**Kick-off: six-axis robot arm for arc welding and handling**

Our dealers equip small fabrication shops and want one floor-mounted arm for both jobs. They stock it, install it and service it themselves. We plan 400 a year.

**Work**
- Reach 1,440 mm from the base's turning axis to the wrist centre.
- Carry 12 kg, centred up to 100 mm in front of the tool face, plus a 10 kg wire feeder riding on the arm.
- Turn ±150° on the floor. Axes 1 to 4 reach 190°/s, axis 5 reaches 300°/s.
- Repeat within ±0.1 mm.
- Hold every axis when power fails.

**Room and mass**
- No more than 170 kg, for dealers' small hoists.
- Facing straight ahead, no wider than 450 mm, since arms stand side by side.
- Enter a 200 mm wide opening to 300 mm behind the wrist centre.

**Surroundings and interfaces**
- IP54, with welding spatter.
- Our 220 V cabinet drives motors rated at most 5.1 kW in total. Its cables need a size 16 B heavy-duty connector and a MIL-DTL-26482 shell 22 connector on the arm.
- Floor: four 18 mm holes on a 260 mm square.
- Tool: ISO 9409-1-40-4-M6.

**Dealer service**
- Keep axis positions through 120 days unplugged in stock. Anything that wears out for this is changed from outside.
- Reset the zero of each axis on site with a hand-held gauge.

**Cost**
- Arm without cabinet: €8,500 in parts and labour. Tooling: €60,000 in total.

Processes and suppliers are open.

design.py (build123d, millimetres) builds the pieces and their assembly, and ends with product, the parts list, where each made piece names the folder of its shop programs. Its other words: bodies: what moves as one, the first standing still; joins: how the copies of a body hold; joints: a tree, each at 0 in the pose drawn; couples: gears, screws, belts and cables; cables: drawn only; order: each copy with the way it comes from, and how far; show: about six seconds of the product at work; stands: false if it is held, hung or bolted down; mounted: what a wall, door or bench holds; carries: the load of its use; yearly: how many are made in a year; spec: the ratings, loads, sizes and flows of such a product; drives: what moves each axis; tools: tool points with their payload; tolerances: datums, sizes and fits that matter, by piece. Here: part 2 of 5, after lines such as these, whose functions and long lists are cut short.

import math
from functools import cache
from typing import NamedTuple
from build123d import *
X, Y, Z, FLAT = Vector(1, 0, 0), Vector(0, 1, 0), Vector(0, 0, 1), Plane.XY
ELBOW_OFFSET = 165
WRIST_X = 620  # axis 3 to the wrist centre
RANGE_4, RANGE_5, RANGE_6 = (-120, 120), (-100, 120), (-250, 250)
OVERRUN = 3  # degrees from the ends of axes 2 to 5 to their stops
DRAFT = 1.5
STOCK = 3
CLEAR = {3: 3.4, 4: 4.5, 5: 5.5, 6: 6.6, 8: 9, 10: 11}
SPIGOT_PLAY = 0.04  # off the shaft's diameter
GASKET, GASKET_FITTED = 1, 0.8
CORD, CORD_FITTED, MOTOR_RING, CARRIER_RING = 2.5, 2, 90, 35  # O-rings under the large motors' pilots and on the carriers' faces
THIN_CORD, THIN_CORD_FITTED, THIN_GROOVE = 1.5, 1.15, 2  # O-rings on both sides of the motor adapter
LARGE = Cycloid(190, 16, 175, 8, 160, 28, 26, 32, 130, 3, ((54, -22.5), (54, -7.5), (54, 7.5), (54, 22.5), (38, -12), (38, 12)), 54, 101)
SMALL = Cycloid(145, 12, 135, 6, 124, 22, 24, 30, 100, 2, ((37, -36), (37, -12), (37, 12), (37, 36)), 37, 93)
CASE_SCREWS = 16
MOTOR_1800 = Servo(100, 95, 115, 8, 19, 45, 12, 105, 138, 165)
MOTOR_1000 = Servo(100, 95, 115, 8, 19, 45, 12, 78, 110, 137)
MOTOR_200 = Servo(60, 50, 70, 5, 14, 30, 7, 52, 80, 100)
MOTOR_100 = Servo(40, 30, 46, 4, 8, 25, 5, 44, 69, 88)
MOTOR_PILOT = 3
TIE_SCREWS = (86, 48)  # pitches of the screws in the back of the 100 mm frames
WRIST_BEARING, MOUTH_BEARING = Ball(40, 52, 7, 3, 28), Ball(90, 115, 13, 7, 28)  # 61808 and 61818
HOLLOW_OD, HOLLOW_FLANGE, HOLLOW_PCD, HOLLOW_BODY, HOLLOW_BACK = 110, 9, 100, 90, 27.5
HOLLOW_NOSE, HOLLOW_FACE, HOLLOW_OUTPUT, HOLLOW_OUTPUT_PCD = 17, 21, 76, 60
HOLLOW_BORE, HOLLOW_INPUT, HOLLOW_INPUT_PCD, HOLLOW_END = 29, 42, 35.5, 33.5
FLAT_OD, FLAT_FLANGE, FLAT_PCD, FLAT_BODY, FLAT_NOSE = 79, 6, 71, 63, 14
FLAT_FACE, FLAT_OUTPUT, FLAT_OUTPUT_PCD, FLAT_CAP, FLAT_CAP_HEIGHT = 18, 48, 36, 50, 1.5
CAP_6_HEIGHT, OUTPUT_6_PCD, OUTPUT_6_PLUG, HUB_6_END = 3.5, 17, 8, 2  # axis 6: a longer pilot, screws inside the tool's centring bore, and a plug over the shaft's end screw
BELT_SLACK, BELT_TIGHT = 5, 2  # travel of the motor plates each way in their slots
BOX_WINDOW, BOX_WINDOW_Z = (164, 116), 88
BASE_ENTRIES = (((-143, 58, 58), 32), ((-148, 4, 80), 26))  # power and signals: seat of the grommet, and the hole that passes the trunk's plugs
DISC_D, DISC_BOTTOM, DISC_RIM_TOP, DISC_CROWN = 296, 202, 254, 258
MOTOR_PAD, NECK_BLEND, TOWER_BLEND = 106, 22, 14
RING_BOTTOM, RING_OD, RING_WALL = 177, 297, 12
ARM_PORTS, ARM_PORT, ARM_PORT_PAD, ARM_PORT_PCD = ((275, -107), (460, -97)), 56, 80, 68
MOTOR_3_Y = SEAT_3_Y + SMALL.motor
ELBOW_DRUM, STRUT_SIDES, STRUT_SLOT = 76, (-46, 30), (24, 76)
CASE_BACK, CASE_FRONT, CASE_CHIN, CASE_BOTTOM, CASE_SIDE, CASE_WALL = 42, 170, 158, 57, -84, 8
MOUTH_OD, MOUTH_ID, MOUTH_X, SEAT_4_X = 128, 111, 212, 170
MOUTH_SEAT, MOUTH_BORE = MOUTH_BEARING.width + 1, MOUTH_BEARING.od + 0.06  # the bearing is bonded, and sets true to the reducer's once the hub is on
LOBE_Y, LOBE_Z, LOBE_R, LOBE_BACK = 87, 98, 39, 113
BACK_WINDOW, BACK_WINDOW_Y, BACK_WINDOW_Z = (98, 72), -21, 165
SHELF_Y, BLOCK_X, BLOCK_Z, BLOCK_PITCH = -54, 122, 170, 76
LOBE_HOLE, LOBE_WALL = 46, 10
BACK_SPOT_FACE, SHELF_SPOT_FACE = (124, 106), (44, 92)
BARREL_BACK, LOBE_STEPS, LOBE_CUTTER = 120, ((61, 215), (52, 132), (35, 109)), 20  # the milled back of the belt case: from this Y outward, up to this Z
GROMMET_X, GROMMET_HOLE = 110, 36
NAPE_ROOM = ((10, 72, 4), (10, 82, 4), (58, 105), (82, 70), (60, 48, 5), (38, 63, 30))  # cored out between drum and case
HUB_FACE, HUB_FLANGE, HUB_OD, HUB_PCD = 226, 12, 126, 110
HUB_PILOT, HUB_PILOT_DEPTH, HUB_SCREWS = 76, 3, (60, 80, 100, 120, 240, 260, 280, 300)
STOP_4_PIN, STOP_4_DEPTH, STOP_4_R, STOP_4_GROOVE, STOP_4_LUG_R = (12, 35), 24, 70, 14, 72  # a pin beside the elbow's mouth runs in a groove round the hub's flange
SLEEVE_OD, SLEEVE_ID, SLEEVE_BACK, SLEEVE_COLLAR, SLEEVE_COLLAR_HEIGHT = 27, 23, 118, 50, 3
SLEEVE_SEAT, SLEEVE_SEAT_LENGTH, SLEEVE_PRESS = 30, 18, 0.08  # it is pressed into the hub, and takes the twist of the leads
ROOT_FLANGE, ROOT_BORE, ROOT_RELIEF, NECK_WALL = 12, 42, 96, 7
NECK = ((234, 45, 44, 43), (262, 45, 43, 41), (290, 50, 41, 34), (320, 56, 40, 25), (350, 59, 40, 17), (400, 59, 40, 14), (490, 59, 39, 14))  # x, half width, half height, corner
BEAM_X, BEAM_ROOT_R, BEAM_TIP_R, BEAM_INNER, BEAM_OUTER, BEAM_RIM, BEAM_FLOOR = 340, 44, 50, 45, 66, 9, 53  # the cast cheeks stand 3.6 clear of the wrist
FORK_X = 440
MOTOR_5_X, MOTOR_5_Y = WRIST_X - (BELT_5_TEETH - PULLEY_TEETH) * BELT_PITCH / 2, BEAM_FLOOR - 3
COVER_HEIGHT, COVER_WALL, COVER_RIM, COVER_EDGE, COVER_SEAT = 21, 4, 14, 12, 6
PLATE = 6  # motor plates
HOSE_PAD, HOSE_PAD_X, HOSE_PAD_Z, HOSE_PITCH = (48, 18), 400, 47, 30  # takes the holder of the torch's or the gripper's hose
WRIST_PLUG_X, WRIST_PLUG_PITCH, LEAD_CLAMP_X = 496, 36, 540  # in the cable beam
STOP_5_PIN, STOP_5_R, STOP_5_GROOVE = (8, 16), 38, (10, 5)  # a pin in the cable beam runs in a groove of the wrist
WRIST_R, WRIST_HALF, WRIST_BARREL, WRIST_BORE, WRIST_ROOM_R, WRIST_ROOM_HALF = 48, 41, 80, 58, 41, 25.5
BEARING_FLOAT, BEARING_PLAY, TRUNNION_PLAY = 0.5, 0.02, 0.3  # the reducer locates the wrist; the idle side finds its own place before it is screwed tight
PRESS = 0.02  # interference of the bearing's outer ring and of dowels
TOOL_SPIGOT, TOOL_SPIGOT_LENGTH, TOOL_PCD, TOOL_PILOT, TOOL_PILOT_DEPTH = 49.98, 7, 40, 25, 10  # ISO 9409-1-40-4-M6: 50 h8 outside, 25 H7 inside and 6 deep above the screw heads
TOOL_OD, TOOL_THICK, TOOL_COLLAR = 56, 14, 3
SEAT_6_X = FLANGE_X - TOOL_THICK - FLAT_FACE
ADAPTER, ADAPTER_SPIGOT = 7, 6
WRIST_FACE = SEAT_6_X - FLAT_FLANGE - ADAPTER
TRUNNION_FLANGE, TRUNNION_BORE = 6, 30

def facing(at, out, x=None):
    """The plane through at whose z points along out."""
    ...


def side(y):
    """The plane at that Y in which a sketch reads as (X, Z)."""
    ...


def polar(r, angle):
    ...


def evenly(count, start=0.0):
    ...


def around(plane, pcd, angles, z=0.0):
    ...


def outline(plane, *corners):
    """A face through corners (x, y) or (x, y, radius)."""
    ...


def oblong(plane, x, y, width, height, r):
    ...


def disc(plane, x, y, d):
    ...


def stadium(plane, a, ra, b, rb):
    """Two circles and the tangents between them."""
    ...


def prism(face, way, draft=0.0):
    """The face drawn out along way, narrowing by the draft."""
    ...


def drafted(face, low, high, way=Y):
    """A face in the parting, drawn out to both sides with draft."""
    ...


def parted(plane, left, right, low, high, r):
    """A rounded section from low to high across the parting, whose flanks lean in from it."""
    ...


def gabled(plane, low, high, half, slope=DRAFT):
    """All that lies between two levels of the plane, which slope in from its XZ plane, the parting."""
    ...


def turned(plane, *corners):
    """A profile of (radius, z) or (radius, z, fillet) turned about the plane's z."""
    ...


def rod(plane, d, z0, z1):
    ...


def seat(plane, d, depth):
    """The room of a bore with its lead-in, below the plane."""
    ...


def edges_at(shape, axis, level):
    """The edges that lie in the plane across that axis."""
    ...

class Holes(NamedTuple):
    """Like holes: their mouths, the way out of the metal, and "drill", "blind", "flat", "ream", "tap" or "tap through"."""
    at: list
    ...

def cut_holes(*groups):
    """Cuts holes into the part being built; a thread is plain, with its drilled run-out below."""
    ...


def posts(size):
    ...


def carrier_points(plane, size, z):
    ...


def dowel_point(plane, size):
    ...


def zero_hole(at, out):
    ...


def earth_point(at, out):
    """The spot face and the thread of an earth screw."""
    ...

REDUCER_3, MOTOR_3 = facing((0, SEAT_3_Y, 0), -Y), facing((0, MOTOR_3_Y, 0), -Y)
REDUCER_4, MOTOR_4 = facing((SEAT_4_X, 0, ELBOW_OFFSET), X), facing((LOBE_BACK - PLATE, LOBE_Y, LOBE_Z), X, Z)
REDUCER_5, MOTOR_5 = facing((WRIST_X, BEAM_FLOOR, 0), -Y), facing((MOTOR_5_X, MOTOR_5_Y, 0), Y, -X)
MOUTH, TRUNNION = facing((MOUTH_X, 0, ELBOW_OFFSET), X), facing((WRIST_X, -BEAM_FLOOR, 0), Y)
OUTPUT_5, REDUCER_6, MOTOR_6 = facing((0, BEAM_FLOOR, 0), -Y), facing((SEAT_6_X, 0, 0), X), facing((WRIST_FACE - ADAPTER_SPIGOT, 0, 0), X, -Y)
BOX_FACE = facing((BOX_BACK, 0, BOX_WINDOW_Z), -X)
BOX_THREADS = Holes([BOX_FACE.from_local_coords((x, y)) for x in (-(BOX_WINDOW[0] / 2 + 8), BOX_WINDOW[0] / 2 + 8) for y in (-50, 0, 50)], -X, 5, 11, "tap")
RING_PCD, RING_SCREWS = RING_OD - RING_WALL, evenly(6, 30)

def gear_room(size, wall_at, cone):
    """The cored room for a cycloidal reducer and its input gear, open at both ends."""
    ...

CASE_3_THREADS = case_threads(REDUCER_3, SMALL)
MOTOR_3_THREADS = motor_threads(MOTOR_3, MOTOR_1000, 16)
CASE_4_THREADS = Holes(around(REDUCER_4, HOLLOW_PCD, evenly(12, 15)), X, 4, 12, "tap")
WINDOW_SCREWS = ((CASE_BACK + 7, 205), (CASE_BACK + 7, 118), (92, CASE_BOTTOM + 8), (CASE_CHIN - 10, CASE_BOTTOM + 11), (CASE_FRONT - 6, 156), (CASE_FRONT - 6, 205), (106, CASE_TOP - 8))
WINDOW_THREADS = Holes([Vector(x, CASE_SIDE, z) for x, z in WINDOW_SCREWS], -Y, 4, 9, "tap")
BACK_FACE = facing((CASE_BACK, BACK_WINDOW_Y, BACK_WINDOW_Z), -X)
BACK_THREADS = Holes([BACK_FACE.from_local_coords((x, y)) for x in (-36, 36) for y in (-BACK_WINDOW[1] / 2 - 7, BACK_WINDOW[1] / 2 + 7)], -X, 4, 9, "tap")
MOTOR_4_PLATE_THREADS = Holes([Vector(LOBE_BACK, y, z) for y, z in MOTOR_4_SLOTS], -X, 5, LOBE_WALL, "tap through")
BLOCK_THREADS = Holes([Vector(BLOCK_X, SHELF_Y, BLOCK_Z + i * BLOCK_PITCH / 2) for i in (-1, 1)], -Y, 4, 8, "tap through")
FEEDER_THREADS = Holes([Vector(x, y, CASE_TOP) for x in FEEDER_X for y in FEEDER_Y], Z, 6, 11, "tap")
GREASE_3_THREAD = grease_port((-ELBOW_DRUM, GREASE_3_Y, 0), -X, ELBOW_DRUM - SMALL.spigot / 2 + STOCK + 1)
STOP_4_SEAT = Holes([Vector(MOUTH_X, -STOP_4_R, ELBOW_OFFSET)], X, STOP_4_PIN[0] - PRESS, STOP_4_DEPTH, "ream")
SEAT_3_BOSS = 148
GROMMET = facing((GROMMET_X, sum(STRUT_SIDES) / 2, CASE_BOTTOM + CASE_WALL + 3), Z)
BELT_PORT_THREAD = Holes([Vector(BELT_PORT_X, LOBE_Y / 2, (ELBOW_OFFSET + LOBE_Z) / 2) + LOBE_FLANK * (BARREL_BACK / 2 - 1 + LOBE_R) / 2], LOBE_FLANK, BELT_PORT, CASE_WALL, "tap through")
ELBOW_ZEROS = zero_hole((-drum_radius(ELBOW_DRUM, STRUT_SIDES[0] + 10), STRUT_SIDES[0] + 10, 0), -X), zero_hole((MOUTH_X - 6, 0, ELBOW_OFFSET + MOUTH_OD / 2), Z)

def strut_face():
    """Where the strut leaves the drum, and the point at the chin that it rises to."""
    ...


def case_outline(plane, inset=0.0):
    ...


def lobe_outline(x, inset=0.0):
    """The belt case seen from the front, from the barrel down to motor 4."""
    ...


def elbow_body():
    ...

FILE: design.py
@cache
def elbow_cores():
    """The case with its windows, mouth and strut; and the room of reducer 3."""
    foot, chin = strut_face()
    along = (chin - foot).normalized()
    axis_4 = facing((0, 0, ELBOW_OFFSET), X)
    with BuildPart() as room:
        add(prism(case_outline(side(CASE_SIDE - 30), CASE_WALL + 3), Y * (30 - CASE_SIDE)))
        add(prism(case_outline(side(-1), CASE_WALL + 3), Y * 18) & Solid.make_box(MOUTH_X, 40, ELBOW_OFFSET + 44, Plane((0, -2, 0))))
        add(rod(axis_4, BARREL_BACK - 2 * CASE_WALL + 2, CASE_BACK + CASE_WALL + 4, SEAT_4_X - 20))
        add(prism(lobe_outline(LOBE_BACK + LOBE_WALL, CASE_WALL), X * (CASE_CHIN - LOBE_BACK - LOBE_WALL - CASE_WALL - 2)))
        add(rod(axis_4, HOLLOW_OD + 8, SEAT_4_X - 16, SEAT_4_X), mode=Mode.SUBTRACT)
        add(Solid.make_box(80, STOCK + 8, 120, Plane((BLOCK_X - 22, SHELF_Y - STOCK, BLOCK_Z - 48))), mode=Mode.SUBTRACT)  # shelf for the connector block
        add(rod(facing((LOBE_BACK, LOBE_STEPS[1][0] - 2, LOBE_STEPS[1][1] + 8), X), 16, -LOBE_CUTTER - 4, 6), mode=Mode.SUBTRACT)  # behind the milled step
        for x, z in WINDOW_SCREWS:
            add(rod(facing((x, CASE_SIDE, z), Y), 13, -STOCK, 18), mode=Mode.SUBTRACT)
        for at in BACK_THREADS.at:
            add(rod(facing(at, X), 13, 0, 16), mode=Mode.SUBTRACT)
        for at in FEEDER_THREADS.at:
            add(rod(facing(at, Z), 14, 0, -18), mode=Mode.SUBTRACT)
        add(turned(axis_4, (0, SEAT_4_X - 30), (HOLLOW_BODY / 2 - STOCK, SEAT_4_X - 30), (HOLLOW_BODY / 2 - STOCK, SEAT_4_X + STOCK), (MOUTH_ID / 2 - STOCK, SEAT_4_X + STOCK), (MOUTH_ID / 2 - STOCK, MOUTH_X + 30), (0, MOUTH_X + 32)))
        add(drafted(oblong(side(0), CASE_BACK - 2, BACK_WINDOW_Z, 48, BACK_WINDOW[1], 3), BACK_WINDOW_Y - BACK_WINDOW[0] / 2, BACK_WINDOW_Y + BACK_WINDOW[0] / 2))
        low, high = (foot + along * s - along.cross(Y) * -CASE_WALL for s in (48, 127))
        add(prism(outline(side(STRUT_SIDES[0] + CASE_WALL), (low.X, low.Z), (high.X, high.Z), (high.X, CASE_BOTTOM), (low.X, CASE_BOTTOM, 6)), Y * (STRUT_SIDES[1] - STRUT_SIDES[0] - 2 * CASE_WALL)))
        add(rod(GROMMET, GROMMET_HOLE, 1, -CASE_WALL - 4))
        add(prism(outline(side(STRUT_SIDES[0] + CASE_WALL + 2), *NAPE_ROOM), Y * (16 - STRUT_SIDES[0] - CASE_WALL - 2)))
        slot = Plane(foot + along * 88 + Y * (sum(STRUT_SIDES) / 2), x_dir=along, z_dir=-along.cross(Y))
        add(prism(oblong(slot.offset(-CASE_WALL - 4), 0, 0, STRUT_SLOT[1], STRUT_SLOT[0], 8), slot.z_dir * 32))
    return room.part, turned(REDUCER_3, *gear_room(SMALL, 62, 8))


def make_elbow_housing():
    with BuildPart() as elbow:
        add(elbow_body())
        add(elbow_cores(), mode=Mode.SUBTRACT)
        split(bisect_by=side(CASE_SIDE), keep=Keep.BOTTOM)
        split(bisect_by=Plane.YZ.offset(MOUTH_X), keep=Keep.BOTTOM)
        add([rod(REDUCER_3, SEAT_3_BOSS + 3, 0, 10), seat(REDUCER_3, SMALL.spigot, SMALL.back + 2)], mode=Mode.SUBTRACT)
        add([prism(oblong(side(MOTOR_3_Y), 0, 0, MOTOR_PAD + 2, MOTOR_PAD + 2, 10), Y * 6), seat(MOTOR_3.reverse(), MOTOR_1000.pilot, MOTOR_PILOT + CORD_FITTED)], mode=Mode.SUBTRACT)
        add([seat(MOUTH, MOUTH_BORE, MOUTH_SEAT), seat(MOUTH.offset(-MOUTH_SEAT), MOUTH_ID, MOUTH_X - MOUTH_SEAT - SEAT_4_X), seat(REDUCER_4, HOLLOW_BODY, HOLLOW_BACK + 1)], mode=Mode.SUBTRACT)
        add(prism(oblong(BACK_FACE, 0, 0, *BACK_SPOT_FACE, 10.5), X * -10), mode=Mode.SUBTRACT)
        r = LOBE_CUTTER / 2
        add([prism(stadium(side(y), (LOBE_BACK - r, CASE_BOTTOM - 12), r, (LOBE_BACK - r, z), r), Y * 100) for y, z in LOBE_STEPS], mode=Mode.SUBTRACT)
        add(rod(MOTOR_4, LOBE_HOLE, 0, 18), mode=Mode.SUBTRACT)
        add(prism(oblong(side(SHELF_Y), BLOCK_X, BLOCK_Z, *SHELF_SPOT_FACE, 5.5), Y * -6), mode=Mode.SUBTRACT)
        cut_holes(CASE_3_THREADS, MOTOR_3_THREADS, CASE_4_THREADS, WINDOW_THREADS, BACK_THREADS, MOTOR_4_PLATE_THREADS, BLOCK_THREADS, FEEDER_THREADS, GREASE_3_THREAD, BELT_PORT_THREAD, STOP_4_SEAT, *ELBOW_ZEROS)
    return elbow.part


# ---------------------------------------------------------------- Forearm
ROOT = facing((HUB_FACE, 0, 0), X)
ROOT_HOLES = Holes(around(ROOT, HUB_PCD, HUB_SCREWS), -X, CLEAR[6], ROOT_FLANGE)
ROOT_DOWEL_HOLE = Holes(around(ROOT, HUB_PCD, [0]), -X, 6.02, 7, "ream")


def cover_screws():
    """Along the middle of a beam's rim, as (X, Z)."""
    rim = lambda x: BEAM_ROOT_R + (BEAM_TIP_R - BEAM_ROOT_R) * (x - BEAM_X) / (WRIST_X - BEAM_X) - BEAM_RIM / 2 - 0.5
    ends = [(BEAM_X - rim(BEAM_X), 0), (WRIST_X + rim(WRIST_X), 0)]
    return ends + [(x, i * rim(x)) for x in (BEAM_X + 10, (BEAM_X + WRIST_X) / 2, WRIST_X - 10) for i in (-1, 1)]


BEAM_THREADS = [Holes([Vector(x, i * BEAM_OUTER, z) for x, z in cover_screws()], Y * i, 4, 9, "tap") for i in (1, -1)]
PIVOT_THREADS = [Holes(around(plane, FLAT_PCD, evenly(6, 30)), -plane.z_dir, 4, BEAM_FLOOR - BEAM_INNER, "tap through") for plane in (REDUCER_5, TRUNNION)]
MOTOR_5_SLOTS = ((-47, -12), (-47, 12), (46, -12), (46, 12))
MOTOR_5_PLATE_THREADS = Holes([Vector(MOTOR_5_X + x, MOTOR_5_Y, z) for x, z in MOTOR_5_SLOTS], Y, 5, 10, "tap")
MOTOR_5_SPOT_FACE, MOTOR_5_CORNER, PIVOT_SPOT_FACE = (122, 66), 22, FLAT_OD + 2
LEAD_SEAT = oblong(side(-BEAM_FLOOR), (WRIST_PLUG_X + LEAD_CLAMP_X) / 2 - 5, 0, 82, 52, 10.5)
WRIST_PLUG_THREADS = Holes([Vector(WRIST_PLUG_X, -BEAM_FLOOR, i * WRIST_PLUG_PITCH / 2) for i in (-1, 1)], -Y, 4, BEAM_FLOOR - BEAM_INNER, "tap through")
LEAD_CLAMP_THREAD = WRIST_PLUG_THREADS._replace(at=[Vector(LEAD_CLAMP_X, -BEAM_FLOOR, 0)])
STOP_5_HOLE = Holes([Vector(WRIST_X - STOP_5_R, -BEAM_FLOOR, 0)], -Y, STOP_5_PIN[0] - PRESS, BEAM_FLOOR - BEAM_INNER + 2, "ream")
STOP_5_FACE = Holes([STOP_5_HOLE.at[0] - Y * STOCK], -Y, STOP_5_PIN[0] + 4, STOCK, "flat")
HOSE_THREADS = Holes([Vector(HOSE_PAD_X + i * HOSE_PITCH / 2, 0, HOSE_PAD_Z) for i in (-1, 1)], Z, 6, 8, "tap")
FOREARM_ZERO = zero_hole((WRIST_X, BEAM_FLOOR + 2, BEAM_TIP_R), Z)


def neck_section(x, half_y, half_z, r):
    return parted(Plane.YZ.offset(x), -half_y, half_y, -half_z, half_z, min(r, half_z - 2, half_y - 3)).outer_wire()


def beam_outline(plane, inset=0.0):
    return stadium(plane, (BEAM_X, 0), BEAM_ROOT_R - inset, (WRIST_X, 0), BEAM_TIP_R - inset)


@cache
def forearm_body():
    tip = WRIST_X + BEAM_TIP_R + 10
    with BuildPart() as forearm:
        add(Solid.make_loft([neck_section(*row) for row in NECK]))
        gap = lambda z, r: stadium(Plane.XY.offset(z), (FORK_X + BEAM_INNER, 0), r, (tip, 0), r).outer_wire()
        add(Solid.make_loft([gap(z, BEAM_INNER + 2 + abs(z) * math.tan(math.radians(DRAFT))) for z in (-60, 0, 60)], ruled=True), mode=Mode.SUBTRACT)
        beam = prism(beam_outline(side(BEAM_INNER - 1)), Y * 30)
        beam = beam.fillet(6, edges_at(beam, Y, BEAM_INNER - 1)) & prism(parted(Plane.YZ, BEAM_INNER - 0.4, BEAM_OUTER + STOCK, -70, 70, 1), X * tip)
        add([beam, Rot(180, 0, 0) * beam])
        add(prism(oblong(FLAT.offset(HOSE_PAD_Z - 10), HOSE_PAD_X, 0, HOSE_PAD[0] + 4, HOSE_PAD[1] + 4, 8), Z * 10, 10))
        add(rod(ROOT, HUB_OD, -20, 30) & gabled(ROOT, -STOCK - 0.8, ROOT_FLANGE + STOCK + 0.8, HUB_OD))
        add(rod(ROOT, HUB_PILOT + 2 * STOCK, -20, 30) & gabled(ROOT, -HUB_PILOT_DEPTH - STOCK, ROOT_FLANGE, HUB_OD))
    return forearm.part


@cache
def forearm_core():
    """The neck, the room of motor 5 and the pockets of both beams."""
    with BuildPart() as room:
        add(Solid.make_loft([neck_section(x + 8 * (k == 0), y - NECK_WALL, z - NECK_WALL, max(r - NECK_WALL, 6)) for k, (x, y, z, r) in enumerate(NECK[:5])]))
        add(Solid.make_box(60, 30, 90, Plane((BEAM_X - 28, MOTOR_5_Y - 16, -45))), mode=Mode.SUBTRACT)  # ledge for the motor plate
        add(turned(ROOT, (0, -36), (ROOT_BORE / 2, -35), (ROOT_BORE / 2, 24), (0, 24)))
        with BuildPart(mode=Mode.PRIVATE) as crotch:  # follows the fork, and leaves a post for the motor plate
            add(prism(oblong(side(-BEAM_OUTER), FORK_X - 8, 0, 60, 64, 8), Y * 2 * BEAM_OUTER))
            add([rod(FLAT.shift_origin((FORK_X + BEAM_INNER, 0, 0)), 2 * (BEAM_INNER + 2 + NECK_WALL), -50, 50), Solid.make_box(32, 40, 90, Plane((MOTOR_5_X + 28, MOTOR_5_Y - 13, -45)))], mode=Mode.SUBTRACT)
        add(crotch.part)
        add(prism(oblong(side(-BEAM_OUTER), MOTOR_5_X - 1, 0, 78, 66, 6), Y * 2 * BEAM_OUTER))
        add(prism(oblong(side(-BEAM_OUTER), BEAM_X - 2, 0, 50, 44, 16), Y * BEAM_OUTER))
        for i in (1, -1):
            add(prism(beam_outline(side(i * (BEAM_FLOOR + 2)), BEAM_RIM), Y * i * 36))
            add(rod(facing((WRIST_X, i * BEAM_FLOOR, 0), Y * i), FLAT_BODY - 2 * STOCK, -BEAM_FLOOR + BEAM_INNER - 2, 10))
    return room.part


def make_forearm():
    with BuildPart() as forearm:
        add(forearm_body())
        add(forearm_core(), mode=Mode.SUBTRACT)
        add(turned(ROOT, (0, -HUB_PILOT_DEPTH), ((HUB_PILOT - SPIGOT_PLAY) / 2, -HUB_PILOT_DEPTH), ((HUB_PILOT - SPIGOT_PLAY) / 2, 0), (HUB_OD, 0), (HUB_OD, -20), (0, -20)), mode=Mode.SUBTRACT)
        add(rod(ROOT, HUB_OD + 10, ROOT_FLANGE, ROOT_FLANGE + 8).cut(rod(ROOT, ROOT_RELIEF, 0, 30)), mode=Mode.SUBTRACT)
        add([prism(beam_outline(side(i * BEAM_OUTER), -5), Y * i * 10) for i in (1, -1)], mode=Mode.SUBTRACT)
        for plane in (REDUCER_5, TRUNNION):
            add([rod(plane, PIVOT_SPOT_FACE, 0, -10), seat(plane.reverse(), FLAT_BODY, BEAM_FLOOR - BEAM_INNER + 1)], mode=Mode.SUBTRACT)
        add([prism(oblong(side(MOTOR_5_Y), MOTOR_5_X, 0, *MOTOR_5_SPOT_FACE, MOTOR_5_CORNER), Y * 10), prism(LEAD_SEAT, Y * -6)], mode=Mode.SUBTRACT)
        cut_holes(STOP_5_FACE)
        cut_holes(ROOT_HOLES, ROOT_DOWEL_HOLE, *BEAM_THREADS, *PIVOT_THREADS, MOTOR_5_PLATE_THREADS, WRIST_PLUG_THREADS, LEAD_CLAMP_THREAD, STOP_5_HOLE, HOSE_THREADS, FOREARM_ZERO)
    return forearm.part


COVER_FACE = BEAM_OUTER + GASKET_FITTED
COVER_HOLES = Holes([Vector(x, COVER_FACE + COVER_SEAT, z) for x, z in cover_screws()], Y, CLEAR[4], COVER_SEAT)
COVER_SCALLOPS = Holes([Vector(x, COVER_FACE + COVER_HEIGHT, z) for x, z in cover_screws()], Y, 12, COVER_HEIGHT - COVER_SEAT, "flat")


@cache
def forearm_cover_body():
    with BuildPart() as cover:
        add(prism(beam_outline(side(COVER_FACE - 2)), Y * (COVER_HEIGHT + 2), 3))
        fillet(edges_at(cover.part, Y, COVER_FACE + COVER_HEIGHT), COVER_EDGE)
    return cover.part


@cache
def forearm_cover_core():
    with BuildPart() as room:
        add(drafted(beam_outline(side(COVER_FACE - 2), COVER_RIM), -14, COVER_HEIGHT + 2 - COVER_WALL))
        fillet(edges_at(room.part, Y, COVER_FACE + COVER_HEIGHT - COVER_WALL), 4)
    return room.part


def make_forearm_cover():
    with BuildPart() as cover:
        add(forearm_cover_body())
        add(forearm_cover_core(), mode=Mode.SUBTRACT)
        split(bisect_by=side(COVER_FACE), keep=Keep.BOTTOM)
        cut_holes(COVER_SCALLOPS, COVER_HOLES)
    return cover.part


# ---------------------------------------------------------------- Wrist housing
OUTPUT_5_Y = BEAM_FLOOR - FLAT_FACE
OUTPUT_5_HOLES = Holes(around(OUTPUT_5, FLAT_OUTPUT_PCD, evenly(8, 22.5), FLAT_FACE), Y, CLEAR[4], OUTPUT_5_Y - WRIST_ROOM_HALF)
CASE_6_THREADS = Holes(around(REDUCER_6, FLAT_PCD, evenly(6, 30), WRIST_FACE - SEAT_6_X), X, 4, 11, "tap")
WRIST_SHOULDER, WRIST_SPOT_FACE = 47, 45
STOP_5_PLAY = math.degrees((STOP_5_GROOVE[0] - STOP_5_PIN[0]) / 2 / STOP_5_R)  # the pin runs this far past the centre of the groove's end
STOP_5_ENDS = 180 + RANGE_5[0] - OVERRUN + STOP_5_PLAY, 180 + RANGE_5[1] + OVERRUN - STOP_5_PLAY
WRIST_ZEROS = zero_hole((0, WRIST_HALF - 10, WRIST_R - 0.5), Z), zero_hole((WRIST_FACE - 6, -WRIST_BARREL / 2, 0), -Y)


@cache
def wrist_body():
    with BuildPart() as wrist:
        half, r, across, along = WRIST_HALF + STOCK, WRIST_R, facing((0, 0, 0), Y), facing((0, 0, 0), X)
        add(turned(across, (0, -half - 0.5), (r - 1, -half - 0.5, 8.5), (r, 0), (r - 1, half + 0.5, 8.5), (0, half + 0.5)) & gabled(across, -half, half, 2 * r))
        add(rod(along, WRIST_BARREL, 0, 2 * WRIST_FACE) & gabled(along, -r, WRIST_FACE + STOCK, WRIST_BARREL))
    return wrist.part


@cache
def wrist_core():
    with BuildPart() as room:
        half = WRIST_ROOM_HALF - 2
        add(turned(facing((0, 0, 0), Y), (0, half), (WRIST_ROOM_R, half, 3), (WRIST_ROOM_R, -half - 4, 3), (WRIST_SHOULDER / 2 - 2, -half - 4), (WRIST_SHOULDER / 2 - 2, -WRIST_HALF - 25), (0, -WRIST_HALF - 26)))
        add(turned(facing((0, 0, 0), X), (0, 26), (WRIST_BORE / 2 - 2, 26), (WRIST_BORE / 2 - 2, WRIST_FACE + 28), (0, WRIST_FACE + 29)))
    return room.part


def make_wrist_housing():
    drive, idle, front = facing((0, WRIST_HALF, 0), Y), facing((0, -WRIST_HALF, 0), -Y), facing((WRIST_FACE, 0, 0), X)
    with BuildPart() as wrist:
        add(wrist_body())
        add(wrist_core(), mode=Mode.SUBTRACT)
        add([rod(plane, 3 * WRIST_R, 0, 10) for plane in (drive, idle, front)], mode=Mode.SUBTRACT)
        add(rod(drive, FLAT_BODY + 2, 0, BEAM_FLOOR - FLAT_NOSE - 0.5 - WRIST_HALF), mode=Mode.SUBTRACT)
        add(seat(OUTPUT_5.offset(FLAT_NOSE + 0.5).reverse(), FLAT_OUTPUT, FLAT_FACE - FLAT_NOSE - 0.5), mode=Mode.SUBTRACT)
        add([seat(idle, WRIST_BEARING.od - PRESS, WRIST_BEARING.width + 1), rod(idle, WRIST_SHOULDER, 0, -16), rod(idle, WRIST_SPOT_FACE, 0, -WRIST_HALF - WRIST_ROOM_HALF)], mode=Mode.SUBTRACT)
        add(seat(front, WRIST_BORE, 32), mode=Mode.SUBTRACT)
        with BuildSketch(side(-WRIST_HALF)):
            SlotArc(Edge.make_circle(STOP_5_R, start_angle=STOP_5_ENDS[0], end_angle=STOP_5_ENDS[1]), STOP_5_GROOVE[0])
        extrude(amount=STOP_5_GROOVE[1], both=True, mode=Mode.SUBTRACT)
        cut_holes(OUTPUT_5_HOLES, CASE_6_THREADS, *WRIST_ZEROS)
    return wrist.part


# ---------------------------------------------------------------- Turned pieces; each stands along its own Z
HUB_LENGTH = HUB_FACE - SEAT_4_X - HOLLOW_FACE
HUB_COLLAR, HUB_RECESS = 3, HUB_LENGTH - HUB_PILOT_DEPTH - 0.3
HUB_SLEEVE_SEAT, HUB_BORE, HUB_SCREW_SEAT = HUB_LENGTH - HUB_PILOT_DEPTH - SLEEVE_COLLAR_HEIGHT, SLEEVE_SEAT, 14
HUB_COUNTERBORES = Holes(around(FLAT, HOLLOW_OUTPUT_PCD, evenly(12), HUB_RECESS), Z, 8, HUB_RECESS - HUB_SCREW_SEAT, "flat")
HUB_HOLES = Holes(around(FLAT, HOLLOW_OUTPUT_PCD, evenly(12), HUB_SCREW_SEAT), Z, CLEAR[4], HUB_SCREW_SEAT)
HUB_THREADS = Holes(around(FLAT, HUB_PCD, HUB_SCREWS, HUB_LENGTH), Z, 6, HUB_FLANGE, "tap through")
HUB_DOWEL_HOLE = Holes(around(FLAT, HUB_PCD, [0], HUB_LENGTH), Z, 6 - PRESS, 7, "ream")
HUB_ZERO = zero_hole((0, HUB_OD / 2, HUB_LENGTH - HUB_FLANGE / 2), Y)
HUB_SHOULDER, HUB_SHOULDER_AT = 96, MOUTH_X - MOUTH_SEAT + MOUTH_BEARING.width + BEARING_FLOAT - SEAT_4_X - HOLLOW_FACE
STOP_4_PLAY = math.degrees((STOP_4_GROOVE - STOP_4_PIN[0]) / 2 / STOP_4_R)  # the pin runs this far past the centre of the groove's end
STOP_4_ENDS = 180 - RANGE_4[1] - OVERRUN + STOP_4_PLAY, 180 - RANGE_4[0] + OVERRUN - STOP_4_PLAY
EDGE = 0.5  # chamfer on turned pieces


def hub_profile():
    flange, journal, c = HUB_LENGTH - HUB_FLANGE, (MOUTH_BEARING.bore - BEARING_PLAY) / 2, EDGE
    return [(HUB_BORE / 2, 0), (HOLLOW_OUTPUT / 2, 0), (HOLLOW_OUTPUT / 2, c - HUB_COLLAR), (HOLLOW_OUTPUT / 2 + c, -HUB_COLLAR), (journal - c, -HUB_COLLAR), (journal, c - HUB_COLLAR),
            (journal, HUB_SHOULDER_AT), (HUB_SHOULDER / 2, HUB_SHOULDER_AT), (HUB_SHOULDER / 2, flange), (STOP_4_LUG_R - c, flange), (STOP_4_LUG_R, flange + c), (STOP_4_LUG_R, HUB_LENGTH - c), (STOP_4_LUG_R - c, HUB_LENGTH),
            (HUB_PILOT / 2 + c, HUB_LENGTH), (HUB_PILOT / 2, HUB_LENGTH - c), (HUB_PILOT / 2, HUB_RECESS), (SLEEVE_COLLAR / 2 + 0.2, HUB_RECESS),
            (SLEEVE_COLLAR / 2 + 0.2, HUB_SLEEVE_SEAT), (HUB_BORE / 2 + c, HUB_SLEEVE_SEAT), (HUB_BORE / 2, HUB_SLEEVE_SEAT - c)]


def make_forearm_hub():
    with BuildPart() as hub:
        with BuildSketch(Plane.XZ):
            Polygon(*hub_profile(), align=None)
        revolve(axis=Axis.Z)
        with BuildSketch():  # leaves a lug on the flange, which meets the stop pin
            SlotArc(Edge.make_circle(STOP_4_R, start_angle=STOP_4_ENDS[0], end_angle=STOP_4_ENDS[1]), STOP_4_GROOVE)
        extrude(amount=HUB_LENGTH + 1, mode=Mode.SUBTRACT)
        cut_holes(HUB_COUNTERBORES)
        cut_holes(HUB_HOLES, HUB_THREADS, HUB_DOWEL_HOLE, HUB_ZERO)
    return hub.part


SLEEVE_LENGTH = HUB_FACE - HUB_PILOT_DEPTH - SLEEVE_COLLAR_HEIGHT - SLEEVE_BACK


def sleeve_profile():
    tight = (SLEEVE_SEAT + SLEEVE_PRESS) / 2
    return [(SLEEVE_ID / 2, SLEEVE_COLLAR_HEIGHT - 1), (SLEEVE_ID / 2, 1 - SLEEVE_LENGTH), (SLEEVE_ID / 2 + 1, -SLEEVE_LENGTH), (SLEEVE_OD / 2 - EDGE, -SLEEVE_LENGTH), (SLEEVE_OD / 2, EDGE - SLEEVE_LENGTH),
            (SLEEVE_OD / 2, -SLEEVE_SEAT_LENGTH - 3), (tight, -SLEEVE_SEAT_LENGTH), (tight, 0), (SLEEVE_COLLAR / 2, 0), (SLEEVE_COLLAR / 2, SLEEVE_COLLAR_HEIGHT), (SLEEVE_ID / 2 + 1, SLEEVE_COLLAR_HEIGHT)]


def make_cable_sleeve():
    with BuildPart() as sleeve:
        with BuildSketch(Plane.XZ):
            Polygon(*sleeve_profile(), align=None)
        revolve(axis=Axis.Z)
    return sleeve.part


FLANGE_SCREWS = evenly(6, 30)
TRUNNION_PILOT, TRUNNION_SHOULDER = BEAM_FLOOR - BEAM_INNER, 44
BEARING_AT = BEAM_FLOOR - WRIST_HALF + 1  # from the trunnion's seat
TRUNNION_HOLES = Holes(around(FLAT, FLAT_PCD, FLANGE_SCREWS, -TRUNNION_FLANGE), -Z, CLEAR[4], TRUNNION_FLANGE)


def trunnion_profile():
    journal, pilot, shoulder, end, c = (WRIST_BEARING.bore - BEARING_PLAY) / 2, (FLAT_BODY - TRUNNION_PLAY) / 2, BEARING_AT - BEARING_FLOAT, BEARING_AT + WRIST_BEARING.width, EDGE
    return [(TRUNNION_BORE / 2, 2 - TRUNNION_FLANGE), (TRUNNION_BORE / 2 + 2, -TRUNNION_FLANGE), (FLAT_OD / 2 - c, -TRUNNION_FLANGE), (FLAT_OD / 2, c - TRUNNION_FLANGE), (FLAT_OD / 2, 0), (pilot, 0),
            (pilot, TRUNNION_PILOT - c), (pilot - c, TRUNNION_PILOT), (TRUNNION_SHOULDER / 2, TRUNNION_PILOT), (TRUNNION_SHOULDER / 2, shoulder), (journal, shoulder),
            (journal, end - c), (journal - c, end), (TRUNNION_BORE / 2 + 1, end), (TRUNNION_BORE / 2, end - 1)]


def make_trunnion():
    with BuildPart() as trunnion:
        with BuildSketch(Plane.XZ):
            Polygon(*trunnion_profile(), align=None)
        revolve(axis=Axis.Z)
        cut_holes(TRUNNION_HOLES)
    return trunnion.part


ADAPTER_RECESS = ADAPTER - CAP_6_HEIGHT - 0.5
ADAPTER_HOLES = Holes(around(FLAT, FLAT_PCD, FLANGE_SCREWS), -Z, CLEAR[4], ADAPTER)
ADAPTER_THREADS = Holes(around(FLAT, MOTOR_100.pcd, evenly(4, 45), -ADAPTER_SPIGOT), -Z, 4, ADAPTER_RECESS + ADAPTER_SPIGOT, "tap through")


def adapter_profile():
    """Each pilot's bore begins with the recess of an O-ring."""
    spigot, bore, cap, c = (WRIST_BORE - SPIGOT_PLAY) / 2, MOTOR_100.pilot / 2, FLAT_CAP / 2, EDGE
    low, high = THIN_CORD_FITTED - ADAPTER_SPIGOT, ADAPTER - THIN_CORD_FITTED
    return [(bore, low + 0.3), (bore + 0.3, low), (bore + THIN_GROOVE, low), (bore + THIN_GROOVE, -ADAPTER_SPIGOT), (spigot - c, -ADAPTER_SPIGOT), (spigot, c - ADAPTER_SPIGOT), (spigot, 0), (WRIST_BARREL / 2, 0),
            (WRIST_BARREL / 2, ADAPTER - c), (WRIST_BARREL / 2 - c, ADAPTER), (cap + THIN_GROOVE, ADAPTER), (cap + THIN_GROOVE, high), (cap + 0.3, high), (cap, high - 0.3), (cap, ADAPTER_RECESS), (bore, ADAPTER_RECESS)]


def make_motor_adapter():
    with BuildPart() as adapter:
        with BuildSketch(Plane.XZ):
            Polygon(*adapter_profile(), align=None)
        revolve(axis=Axis.Z)
        cut_holes(ADAPTER_HOLES, ADAPTER_THREADS)
    return adapter.part


TOOL_FLOOR = TOOL_THICK - TOOL_PILOT_DEPTH
TOOL_HOLES = Holes(around(FLAT, OUTPUT_6_PCD, evenly(6), TOOL_FLOOR), Z, CLEAR[4], TOOL_FLOOR)
OUTPUT_6_DOWEL = (4, 10)
TOOL_CLOCK_HOLE = Holes(around(FLAT, FLAT_OUTPUT_PCD, [270]), -Z, OUTPUT_6_DOWEL[0] - PRESS, OUTPUT_6_DOWEL[1] / 2 + 0.5, "ream")
TOOL_ZERO = zero_hole((-TOOL_OD / 2, 0, (TOOL_THICK - TOOL_SPIGOT_LENGTH) / 2), -X)
TOOL_THREADS = Holes(around(FLAT, TOOL_PCD, evenly(4, 45), TOOL_THICK), Z, 6, TOOL_THICK, "tap through")
TOOL_DOWEL_HOLE = Holes(around(FLAT, TOOL_PCD, [90], TOOL_THICK), Z, 6, 6, "ream")
TOOL_BORE = OUTPUT_6_PLUG + 0.5


def tool_flange_profile():
    shoulder, c = TOOL_THICK - TOOL_SPIGOT_LENGTH, EDGE
    return [(TOOL_BORE / 2, 0), (FLAT_OUTPUT / 2, 0), (FLAT_OUTPUT / 2, c - TOOL_COLLAR), (FLAT_OUTPUT / 2 + c, -TOOL_COLLAR), (TOOL_OD / 2, -TOOL_COLLAR), (TOOL_OD / 2, shoulder - c), (TOOL_OD / 2 - c, shoulder),
            (TOOL_SPIGOT / 2, shoulder), (TOOL_SPIGOT / 2, TOOL_THICK - c), (TOOL_SPIGOT / 2 - c, TOOL_THICK),
            (TOOL_PILOT / 2 + c, TOOL_THICK), (TOOL_PILOT / 2, TOOL_THICK - c), (TOOL_PILOT / 2, TOOL_FLOOR), (TOOL_BORE / 2, TOOL_FLOOR)]


def make_tool_flange():
    """ISO 9409-1-40-4-M6."""
    with BuildPart() as flange:
        with BuildSketch(Plane.XZ):
            Polygon(*tool_flange_profile(), align=None)
        revolve(axis=Axis.Z)
        cut_holes(TOOL_HOLES, TOOL_THREADS, TOOL_DOWEL_HOLE, TOOL_CLOCK_HOLE, TOOL_ZERO)
    return flange.part


# ---------------------------------------------------------------- Guard ring: flat bar rolled to a hoop, its joint behind the stop lug
RING_HEIGHT = DISC_BOTTOM - RING_BOTTOM
RING_HOLES = Holes(around(FLAT, RING_PCD, RING_SCREWS, RING_HEIGHT), Z, CLEAR[5], RING_HEIGHT)


def make_guard_ring():
    with BuildPart() as ring:
        with BuildSketch(Plane.XZ):
            with Locations((RING_PCD / 2, RING_HEIGHT / 2)):
                Rectangle(RING_WALL, RING_HEIGHT)
        revolve(axis=Axis.Z)
        cut_holes(RING_HOLES)
    return ring.part


# ---------------------------------------------------------------- Plates and gaskets; each lies on its own Z = 0
def on(plane, points):
    """Points of a link as they lie on a plate."""
    return [Vector(*tuple(plane.to_local_coords(Vector(p)))[:2]) for p in points]


def tapped(spots, d, thickness):
    return Holes([Vector(*p) + Z * thickness for p in spots], Z, d, thickness, "tap through")


def plate(face, thickness, holes=(), windows=(), drilled=()):
    """holes: (spots, diameter)."""
    with BuildPart() as sheet:
        with BuildSketch():
            add(face)
            for window in windows:
                add(window, mode=Mode.SUBTRACT)
            for spots, d in holes:
                with Locations(*spots):
                    Circle(d / 2, mode=Mode.SUBTRACT)
        extrude(amount=thickness)
        if drilled:
            cut_holes(*drilled)
    return sheet.part


GLAND_PLATE, SIDE_COVER = 4, 4
CONNECTOR_PLATE, CONNECTOR_PLATE_THICK = (194, 136), 10  # its threads are blind, so that none passes a gasket
POWER_SPOT, ENCODER_SPOT = on(BOX_FACE, [(0, BASE_ENTRIES[0][0][1], BOX_WINDOW_Z), BASE_ENTRIES[1][0]])  # each faces its trunk's entry
POWER_HOLE, POWER_FLANGE, POWER_FLANGE_THICK, POWER_PITCH = (35, 86), (43, 113), 4.5, (32, 103)  # rectangular heavy-duty connector, size 16 B
CONNECTOR_HOLE, CONNECTOR_FLANGE, CONNECTOR_FLANGE_THICK, CONNECTOR_PITCH, CONNECTOR_SHELL = 32.5, 39.7, 2.4, 31.8, 34.9  # MIL-DTL-26482, shell 22

PLATE_EARTH = (0, 44)
BOARD, BOARD_CORNER, BOARD_PITCH, BOARD_AT, BOARD_THICK, BOARD_STANDOFF = (64, 44), 2, (56, 36), (-46, 24), 1.6, 8
BOARD_PLUGS, PLUG_PITCH = ((8, -14), (-16, -14)), 2.5  # plus pins of the battery's plug and the encoders'
BATTERY_AT, CELL = (-56, -34), (14.5, 50.5)  # IEC size AA


def corners(centre, across, high):
    return [Vector(*centre) + (i * across / 2, j * high / 2) for i in (-1, 1) for j in (-1, 1)]


CONNECTOR_PLATE_HOLES = Holes([p + Z * CONNECTOR_PLATE_THICK for p in on(BOX_FACE, BOX_THREADS.at)], Z, CLEAR[5], CONNECTOR_PLATE_THICK)
CONNECTOR_THREADS = Holes([p + Z * CONNECTOR_PLATE_THICK for p in corners(ENCODER_SPOT, CONNECTOR_PITCH, CONNECTOR_PITCH)], Z, 3, 6, "tap")
POWER_THREADS = Holes([p + Z * CONNECTOR_PLATE_THICK for p in corners(POWER_SPOT, *POWER_PITCH)], Z, 4, 6, "tap")
BOARD_THREADS = Holes(corners(BOARD_AT, *BOARD_PITCH), -Z, 3, 6, "tap")
BATTERY_THREAD = tapped([BATTERY_AT], 20, CONNECTOR_PLATE_THICK)
PLATE_EARTH_THREAD = earth_point(PLATE_EARTH, -Z)[1]
CONNECTOR_PLATE_THREADS = CONNECTOR_THREADS, POWER_THREADS, BOARD_THREADS, BATTERY_THREAD, PLATE_EARTH_THREAD


def make_connector_plate():
    return plate(oblong(FLAT, 0, 0, *CONNECTOR_PLATE, 6), CONNECTOR_PLATE_THICK, [([ENCODER_SPOT], CONNECTOR_HOLE)], [oblong(FLAT, POWER_SPOT.X, POWER_SPOT.Y, *POWER_HOLE, 1)], [CONNECTOR_PLATE_HOLES, *CONNECTOR_PLATE_THREADS])


def make_connector_gasket():
    return plate(oblong(FLAT, 0, 0, *CONNECTOR_PLATE, 6), GASKET, [(on(BOX_FACE, BOX_THREADS.at), CLEAR[5])], [oblong(FLAT, 0, 0, *BOX_WINDOW, 10)])


def make_backup_board():
    return plate(oblong(FLAT, 0, 0, *BOARD, BOARD_CORNER), BOARD_THICK, [(corners((0, 0), *BOARD_PITCH), 3.2)])


TRUNK_THREADS = 25, 20  # of the split glands on the upper trunks: power, signals
PORT_GLANDS = (0, -14), (0, 17)
PORT_GLAND_THREADS = [tapped([spot], d, GLAND_PLATE) for spot, d in zip(PORT_GLANDS, TRUNK_THREADS)]


def make_harness_plate():
    return plate(disc(FLAT, 0, 0, ARM_PORT_PAD - 1), GLAND_PLATE, [(around(FLAT, ARM_PORT_PCD, evenly(4, 45)), CLEAR[4])], drilled=PORT_GLAND_THREADS)


def make_harness_gasket():
    return plate(disc(FLAT, 0, 0, ARM_PORT_PAD - 1), GASKET, [(around(FLAT, ARM_PORT_PCD, evenly(4, 45)), CLEAR[4]), ([(0, 0)], ARM_PORT)])


def make_side_cover():
    return plate(case_outline(FLAT, 3), SIDE_COVER, [(WINDOW_SCREWS, CLEAR[4])])


def make_side_gasket():
    lugs = [disc(FLAT, x, z, 13) for x, z in WINDOW_SCREWS]
    return plate(case_outline(FLAT, 3), GASKET, [(WINDOW_SCREWS, CLEAR[4])], [case_outline(FLAT, CASE_WALL + 3).cut(*lugs)])


BACK_COVER = (112, 98)
TRUNK_GLANDS, LEAD_GLANDS, USER_SOCKET = ((-54, 182), (-56, 147)), ((12, 168), (12, 145)), (-18, 188)  # Y and Z on the elbow
BACK_TRUNK_THREADS = [tapped(on(BACK_FACE, [(0, *spot)]), d, GLAND_PLATE) for spot, d in zip(TRUNK_GLANDS, TRUNK_THREADS)]
USER_THREAD = tapped(on(BACK_FACE, [(0, *USER_SOCKET)]), 16, GLAND_PLATE)
BACK_LEAD_THREADS = tapped(on(BACK_FACE, [(0, y, z) for y, z in LEAD_GLANDS]), 12, GLAND_PLATE)
BACK_COVER_THREADS = *BACK_TRUNK_THREADS, BACK_LEAD_THREADS, USER_THREAD


def make_back_cover():
    return plate(oblong(FLAT, 0, 0, *BACK_COVER, 14), GLAND_PLATE, [(on(BACK_FACE, BACK_THREADS.at), CLEAR[4])], drilled=BACK_COVER_THREADS)


def make_back_gasket():
    return plate(oblong(FLAT, 0, 0, *BACK_COVER, 14), GASKET, [(on(BACK_FACE, BACK_THREADS.at), CLEAR[4])], [oblong(FLAT, 0, 0, BACK_WINDOW[0] - 2, BACK_WINDOW[1] - 2, 4)])


def make_forearm_gasket():
    return plate(beam_outline(FLAT), GASKET, [(cover_screws(), CLEAR[4])], [beam_outline(FLAT, BEAM_RIM + 1)])


MOTOR_PLATE_THREADS = tapped(around(FLAT, MOTOR_200.pcd, evenly(4, 45)), 5, PLATE)
MOTOR_PLATE_BORE = Holes([Z * PLATE], Z, MOTOR_200.pilot + 0.2, PLATE)
BELT_4_WAY = (MOTOR_4.to_local_coords(REDUCER_4.origin) - Z * MOTOR_4.to_local_coords(REDUCER_4.origin).Z).normalized()


def slots(spots, way):
    """The belt slackens as the plate moves along way."""
    return [stadium(FLAT, p - way * BELT_SLACK, CLEAR[5] / 2, p + way * BELT_TIGHT, CLEAR[5] / 2) for p in spots]


def make_motor_4_plate():
    edge = outline(FLAT, (-32, -32, 6), (32, -32, 6), (52, 0, 6), (52, 20, 6), (30, 20, 3), (30, 30, 4), (6, 30, 3), (6, 47, 5), (-32, 47, 6))
    return plate(edge, PLATE, [([(0, 0)], MOTOR_PLATE_BORE.d)], slots(on(MOTOR_4, MOTOR_4_PLATE_THREADS.at), BELT_4_WAY), [MOTOR_PLATE_THREADS])


def make_motor_5_plate():
    edge = oblong(FLAT, (BELT_SLACK - BELT_TIGHT) / 2, 0, MOTOR_5_SPOT_FACE[0] - BELT_SLACK - BELT_TIGHT - 1, MOTOR_5_SPOT_FACE[1] - 3, MOTOR_5_CORNER - 1)
    return plate(edge, PLATE, [([(0, 0)], MOTOR_PLATE_BORE.d)], slots(on(MOTOR_5, MOTOR_5_PLATE_THREADS.at), -X), [MOTOR_PLATE_THREADS])


# ---------------------------------------------------------------- Servo motors: the shaft points along +Z, the sockets along +X
def key_size(shaft):
    """Width, and height above the shaft, of the parallel key (DIN 6885)."""
    return {19: (6, 2.5), 14: (5, 2), 8: (3, 1.2)}[shaft]


def key(shaft, z0, z1, play=0.0):
    width, proud = key_size(shaft)
    return Solid.make_box(shaft / 2 + proud + play, width, z1 - z0, Plane((0, -width / 2, z0)))


def socket_points(m):
    """Where the power lead and the encoder lead plug in; the smallest frame has flying leads."""
    if m.frame == 40:
        return Vector(m.frame / 2 + 4, 0, -m.stator - 5), Vector(m.frame / 2 + 4, 0, -m.stator - 15)
    high = 18 if m.frame == 100 else 7
    return Vector(m.frame / 2 + high, 0, 16 - m.stator), Vector(cap_diameter(m) / 2 + high, 0, -(m.brake + m.length) / 2)


def cap_diameter(m):
    return 68 if m.frame == 100 else m.frame - 3


def socket(m, point, d):
    return rod(facing(point, X), d, 0, m.frame / 3 - point.X).cut(rod(facing(point, X), d * 0.7, 0, -1))


def motor_section(m, z):
    """The drawn frame: square, fluted at the corners for the flange screws, with two grooves a side."""
    with BuildSketch() as section:
        Rectangle(m.frame, m.frame)
        with PolarLocations(m.pcd / 2 + 12, 4, 45):
            RectangleRounded(24 + 1.8 * m.screw, 2.4 * m.screw, 0.85 * m.screw, mode=Mode.SUBTRACT)
        with PolarLocations(m.frame / 2, 4), GridLocations(0, m.frame * 0.5, 1, 2):
            Rectangle(m.frame * 0.05, m.frame * 0.07, mode=Mode.SUBTRACT)
    return Pos(0, 0, z) * section.face()


def tie_holes(m):
    return Holes([p - Z * m.brake for p in corners((0, 0), *TIE_SCREWS)], -Z, 4, 16, "tap through")


def centre_thread(m):
    """In the end of a shaft that carries a gear or a wave generator."""
    return [Holes([Z * m.reach], Z, d, 3 * d, "tap through") for frame, d in ((100, 6), (40, 3)) if m.frame == frame]


def make_motor_stator(m):
    with BuildPart() as stator:
        with BuildSketch():
            RectangleRounded(m.frame, m.frame, m.frame * (0.11 if m.frame > 40 else 0.1))
            with PolarLocations(m.pcd / 2, 4, 45):
                Circle(CLEAR[m.screw] / 2, mode=Mode.SUBTRACT)
        extrude(amount=-m.flange)
        add(prism(motor_section(m, -m.flange), Z * (m.flange - m.stator)))
        add(rod(FLAT, m.pilot - SPIGOT_PLAY, 0, MOTOR_PILOT))
        if m.frame > 40:
            add(socket(m, socket_points(m)[0], m.frame * 0.22))
        add([rod(FLAT, m.frame * 0.5, -m.flange - 4, 6 - m.stator), rod(FLAT, m.shaft + 1.1, MOTOR_PILOT, -m.stator)], mode=Mode.SUBTRACT)
    return stator.part


def make_motor_brake(m):
    with BuildPart() as brake:
        add(prism(motor_section(m, -m.stator), Z * (m.stator - m.brake)))
        add(rod(FLAT, 1.2 * m.frame, -m.stator, -m.stator - 0.6).cut(rod(FLAT, m.frame * 0.9, 0, -m.length)), mode=Mode.SUBTRACT)  # seam
        add([rod(FLAT, m.frame * 0.66, -m.stator - 4, -m.stator - 9), rod(FLAT, m.shaft + 1.1, -m.stator, -m.brake)], mode=Mode.SUBTRACT)
        if m.frame == 40:
            add([socket(m, p, 8) for p in socket_points(m)])
        if m.frame == 100:
            cut_holes(tie_holes(m))
    return brake.part


def make_motor_encoder(m):
    r = cap_diameter(m) / 2
    with BuildPart() as cap:
        add(turned(FLAT, (0, 3 - m.length), (r - 3, 3 - m.length), (r - 3, -m.brake), (r, -m.brake), (r, -m.length, 4), (0, -m.length)))
        add(rod(FLAT, 2 * r - 5, -m.brake - 9, -m.brake - 10.6))  # the reading head's board
        if m.frame > 40:
            add(socket(m, socket_points(m)[1], m.frame * 0.17).cut(rod(FLAT, 2 * r - 4, 0, -m.length)))
    return cap.part


def make_motor_rotor(m):
    with BuildPart() as rotor:
        add([rod(FLAT, m.shaft, 0, m.reach), rod(FLAT, m.shaft + 1, MOTOR_PILOT, -m.brake - 6)])
        add(rod(FLAT, m.frame * 0.5 - 1.5, -m.flange - 6, 8 - m.stator))  # magnets
        add(rod(FLAT, m.frame * 0.62, -m.stator - 5, -m.stator - 8))  # brake disc
        add(rod(FLAT, cap_diameter(m) * 0.6, -m.brake - 6, -m.brake - 7.5))  # code disc
        add(key(m.shaft, m.reach * 0.4, m.reach - 1))
        for holes in centre_thread(m):
            cut_holes(holes)
    return rotor.part


# ---------------------------------------------------------------- Cycloidal reducers inside: the output faces +Z
PINS, GEAR_SCREW, LIP = 40, 40, 0.6


def cycloid_layout(s):
    """Radius of the pin ring and of the crank circle, the two discs' levels, and the spur stage's."""
    k = s.spigot / LARGE.spigot
    low, high = 13 * k - s.back, s.nose - 17 * k
    half = (high - low) / 2
    return k, s.spigot / 2 - 10 * k, 42 * k, [(low + 0.5, low + half - 0.25), (low + half + 0.25, high - 0.5)], (-s.back - 2 - 8 * k, -s.back - 2)


def make_cycloid_case(s):
    k, ring, _, discs, _ = cycloid_layout(s)
    r = (s.spigot - SPIGOT_PLAY) / 2
    with BuildPart() as case:
        add(turned(FLAT, (ring, -s.back), (r - 1, -s.back), (r, 1 - s.back), (r, -12), (r - 2.3, -12), (r - 2.3, -8), (r, -8), (r, 0), (s.od / 2, 0), (s.od / 2, s.flange - 1), (s.od / 2 - 1, s.flange),
                   (r, s.flange), (r, s.nose - 1), (r - 1, s.nose), (ring, s.nose)))
        with BuildSketch(FLAT.offset(discs[0][0])):
            with PolarLocations(ring, PINS):
                Circle(3 * k)
        extrude(amount=discs[1][1] - discs[0][0])
        cut_holes(Holes(around(FLAT, s.pcd, evenly(CASE_SCREWS, 180 / CASE_SCREWS), s.flange), Z, CLEAR[s.screw], s.flange))
    return case.part


def make_cycloid_o_ring(s):
    with BuildPart() as ring:
        with Locations((0, 0, -10)):
            Torus((s.spigot - SPIGOT_PLAY) / 2 - 2.3 + 1.5, 1.5)
    return ring.part


def make_cycloid_bearing(s):
    """One of the two angular-contact main bearings; its rings and balls are drawn as one"""
    k, ring, *_ = cycloid_layout(s)
    journal, width = s.output / 2 - 5 * k, 9 * k
    with BuildPart() as bearing:
        add(turned(FLAT, (journal + 0.03, 0), (journal + 3 * k, 0), (journal + 3 * k, 1), (ring - 3 * k, 1), (ring - 3 * k, 0), (ring, 0), (ring, width), (ring - 3 * k, width), (ring - 3 * k, width - 1),
                   (journal + 3 * k, width - 1), (journal + 3 * k, width), (journal + 0.03, width)))
    return bearing.part


def make_cycloid_seal(s):
    k, ring, *_ = cycloid_layout(s)
    r = (s.output - SPIGOT_PLAY) / 2
    with BuildPart() as seal:
        add(turned(FLAT, (r + 2, 0), (ring, 0), (ring, -5 * k), (ring - 1.2, -5 * k), (ring - 1.2, -1.2), (r + 2, -1.2), (r + 1.4, -4 * k), (r - LIP, -4 * k), (r, -2.5 * k)))
    return seal.part


def crank_spots(s):
    return [polar(cycloid_layout(s)[2], a + 180 / s.cranks) for a in posts(s)]


def post_outline(s, angle, z, play=0.0):
    k, _, circle, *_ = cycloid_layout(s)
    return stadium(FLAT.offset(z), polar(circle, angle - 12), 9 * k + play, polar(circle, angle + 12), 9 * k + play)


def make_cycloid_carrier(s):
    k, _, _, discs, _ = cycloid_layout(s)
    r, journal, low, high = (s.output - SPIGOT_PLAY) / 2, s.output / 2 - 5 * k, discs[0][0] - 0.5, discs[1][1] + 0.5
    with BuildPart() as carrier:
        add(turned(FLAT, (13 * k, high), (journal, high), (journal, high + 10 * k), (r, high + 10 * k), (r, s.face - 0.6), (r - 0.6, s.face), (13 * k, s.face)))
        add([prism(post_outline(s, a, low), Z * (high - low)) for a in posts(s)])
        add(turned(FLAT, (13 * k, low), (journal, low), (journal, -s.back), (13 * k, -s.back)))
        add([rod(FLAT.shift_origin(p), 18 * k, -s.back, high + 5) for p in crank_spots(s)], mode=Mode.SUBTRACT)
        add([rod(facing(p, Z), 8, 0, -16) for p in carrier_points(FLAT, s, s.face)] + [rod(facing(dowel_point(FLAT, s), Z), 8, 0, -11)], mode=Mode.SUBTRACT)
    return carrier.part


def make_cycloid_disc(s):
    """It orbits on its cranks and rolls on the pins; it is drawn centred and clear of them"""
    k, ring, _, discs, _ = cycloid_layout(s)
    tip, count = ring - 3 * k - 0.3, PINS - 1
    wave = lambda n, depth: Vector(*polar(tip - depth * k, 360 * n / count))
    with BuildPart() as lobed:
        with BuildSketch():
            with BuildLine():
                for n in range(count):
                    ThreePointArc(wave(n - 0.25, 1.2), wave(n, 0), wave(n + 0.25, 1.2))
                    ThreePointArc(wave(n + 0.25, 1.2), wave(n + 0.5, 2.4), wave(n + 0.75, 1.2))
            make_face()
            Circle(14 * k, mode=Mode.SUBTRACT)
            with Locations(*crank_spots(s)):
                Circle(13 * k, mode=Mode.SUBTRACT)
            add([post_outline(s, a, 0, 2 * k) for a in posts(s)], mode=Mode.SUBTRACT)
        extrude(amount=discs[0][1] - discs[0][0])
    return lobed.part


def make_cycloid_crank(s):
    """A crank with its needle bearings and its spur gear; it is drawn without throw and teeth, and rides with the carrier"""
    k, _, circle, discs, gears = cycloid_layout(s)
    with BuildPart() as crank:
        add([rod(FLAT, 18 * k, gears[0], discs[1][1] + 5), rod(FLAT, 1.5 * circle - 0.6, *gears), *(rod(FLAT, 26 * k, *level) for level in discs)])
    return crank.part


def gear_face(s):
    """The end of the input gear, where its screw bears."""
    return MOTOR_1800.reach - s.motor + GEAR_SCREW - 13


def make_cycloid_input_gear(s):
    k, _, circle, _, gears = cycloid_layout(s)
    tip = MOTOR_1800.reach - s.motor
    with BuildPart() as gear:
        add([rod(FLAT, circle / 2, tip, gear_face(s)), rod(FLAT, 32, tip + 6, tip - 34)])
        add([rod(FLAT, MOTOR_1800.shaft, tip, tip - 34), key(MOTOR_1800.shaft, tip - 34, tip, 0.3), rod(FLAT, CLEAR[6], tip, 0)], mode=Mode.SUBTRACT)
    return gear.part


# ---------------------------------------------------------------- Strain-wave units: the output faces +Z
def make_hollow_housing():
    r = (HOLLOW_BODY - SPIGOT_PLAY) / 2
    with BuildPart() as housing:
        add(turned(FLAT, (17.6, -HOLLOW_BACK), (r - 0.8, -HOLLOW_BACK), (r, 0.8 - HOLLOW_BACK), (r, 0), (HOLLOW_OD / 2, 0), (HOLLOW_OD / 2, HOLLOW_FLANGE), (r, HOLLOW_FLANGE), (r, HOLLOW_NOSE),
                   (HOLLOW_OUTPUT / 2 + 0.03, HOLLOW_NOSE), (HOLLOW_OUTPUT / 2 + 0.03, 2), (34, 2), (34, -9), (32.2, -9), (32.2, -20), (17.6, -20)))
        cut_holes(Holes(around(FLAT, HOLLOW_PCD, evenly(12, 15), HOLLOW_FLANGE), Z, CLEAR[4], HOLLOW_FLANGE))
    return housing.part


HOLLOW_OUTPUT_THREADS = Holes(around(FLAT, HOLLOW_OUTPUT_PCD, evenly(12), HOLLOW_FACE), Z, 4, 8, "tap through")
HOLLOW_INPUT_THREADS = Holes(around(FLAT, HOLLOW_INPUT_PCD, evenly(6), -HOLLOW_END), -Z, 3, 5, "tap through")


def make_hollow_output():
    """The inner ring of the crossed roller bearing, with the flexspline."""
    r = (HOLLOW_OUTPUT - SPIGOT_PLAY) / 2
    with BuildPart() as output:
        add(turned(FLAT, (17.6, HOLLOW_FACE), (r - 0.5, HOLLOW_FACE), (r, HOLLOW_FACE - 0.5), (r, 2.1), (32, 2.1), (32, -19), (31, -19), (31, 8), (17.6, 8)))
        cut_holes(HOLLOW_OUTPUT_THREADS)
    return output.part


def make_hollow_wave_generator():
    r, bore = (HOLLOW_INPUT - SPIGOT_PLAY) / 2, HOLLOW_BORE / 2
    with BuildPart() as generator:
        add(turned(FLAT, (bore, -HOLLOW_END), (r, -HOLLOW_END), (r, -HOLLOW_BACK - 0.4), (17.5, -HOLLOW_BACK - 0.4), (17.5, -18.5), (30.8, -18.5), (30.8, -9.5), (17.5, -9.5), (17.5, HOLLOW_FACE - 1), (bore, HOLLOW_FACE - 1)))
        cut_holes(HOLLOW_INPUT_THREADS)
    return generator.part
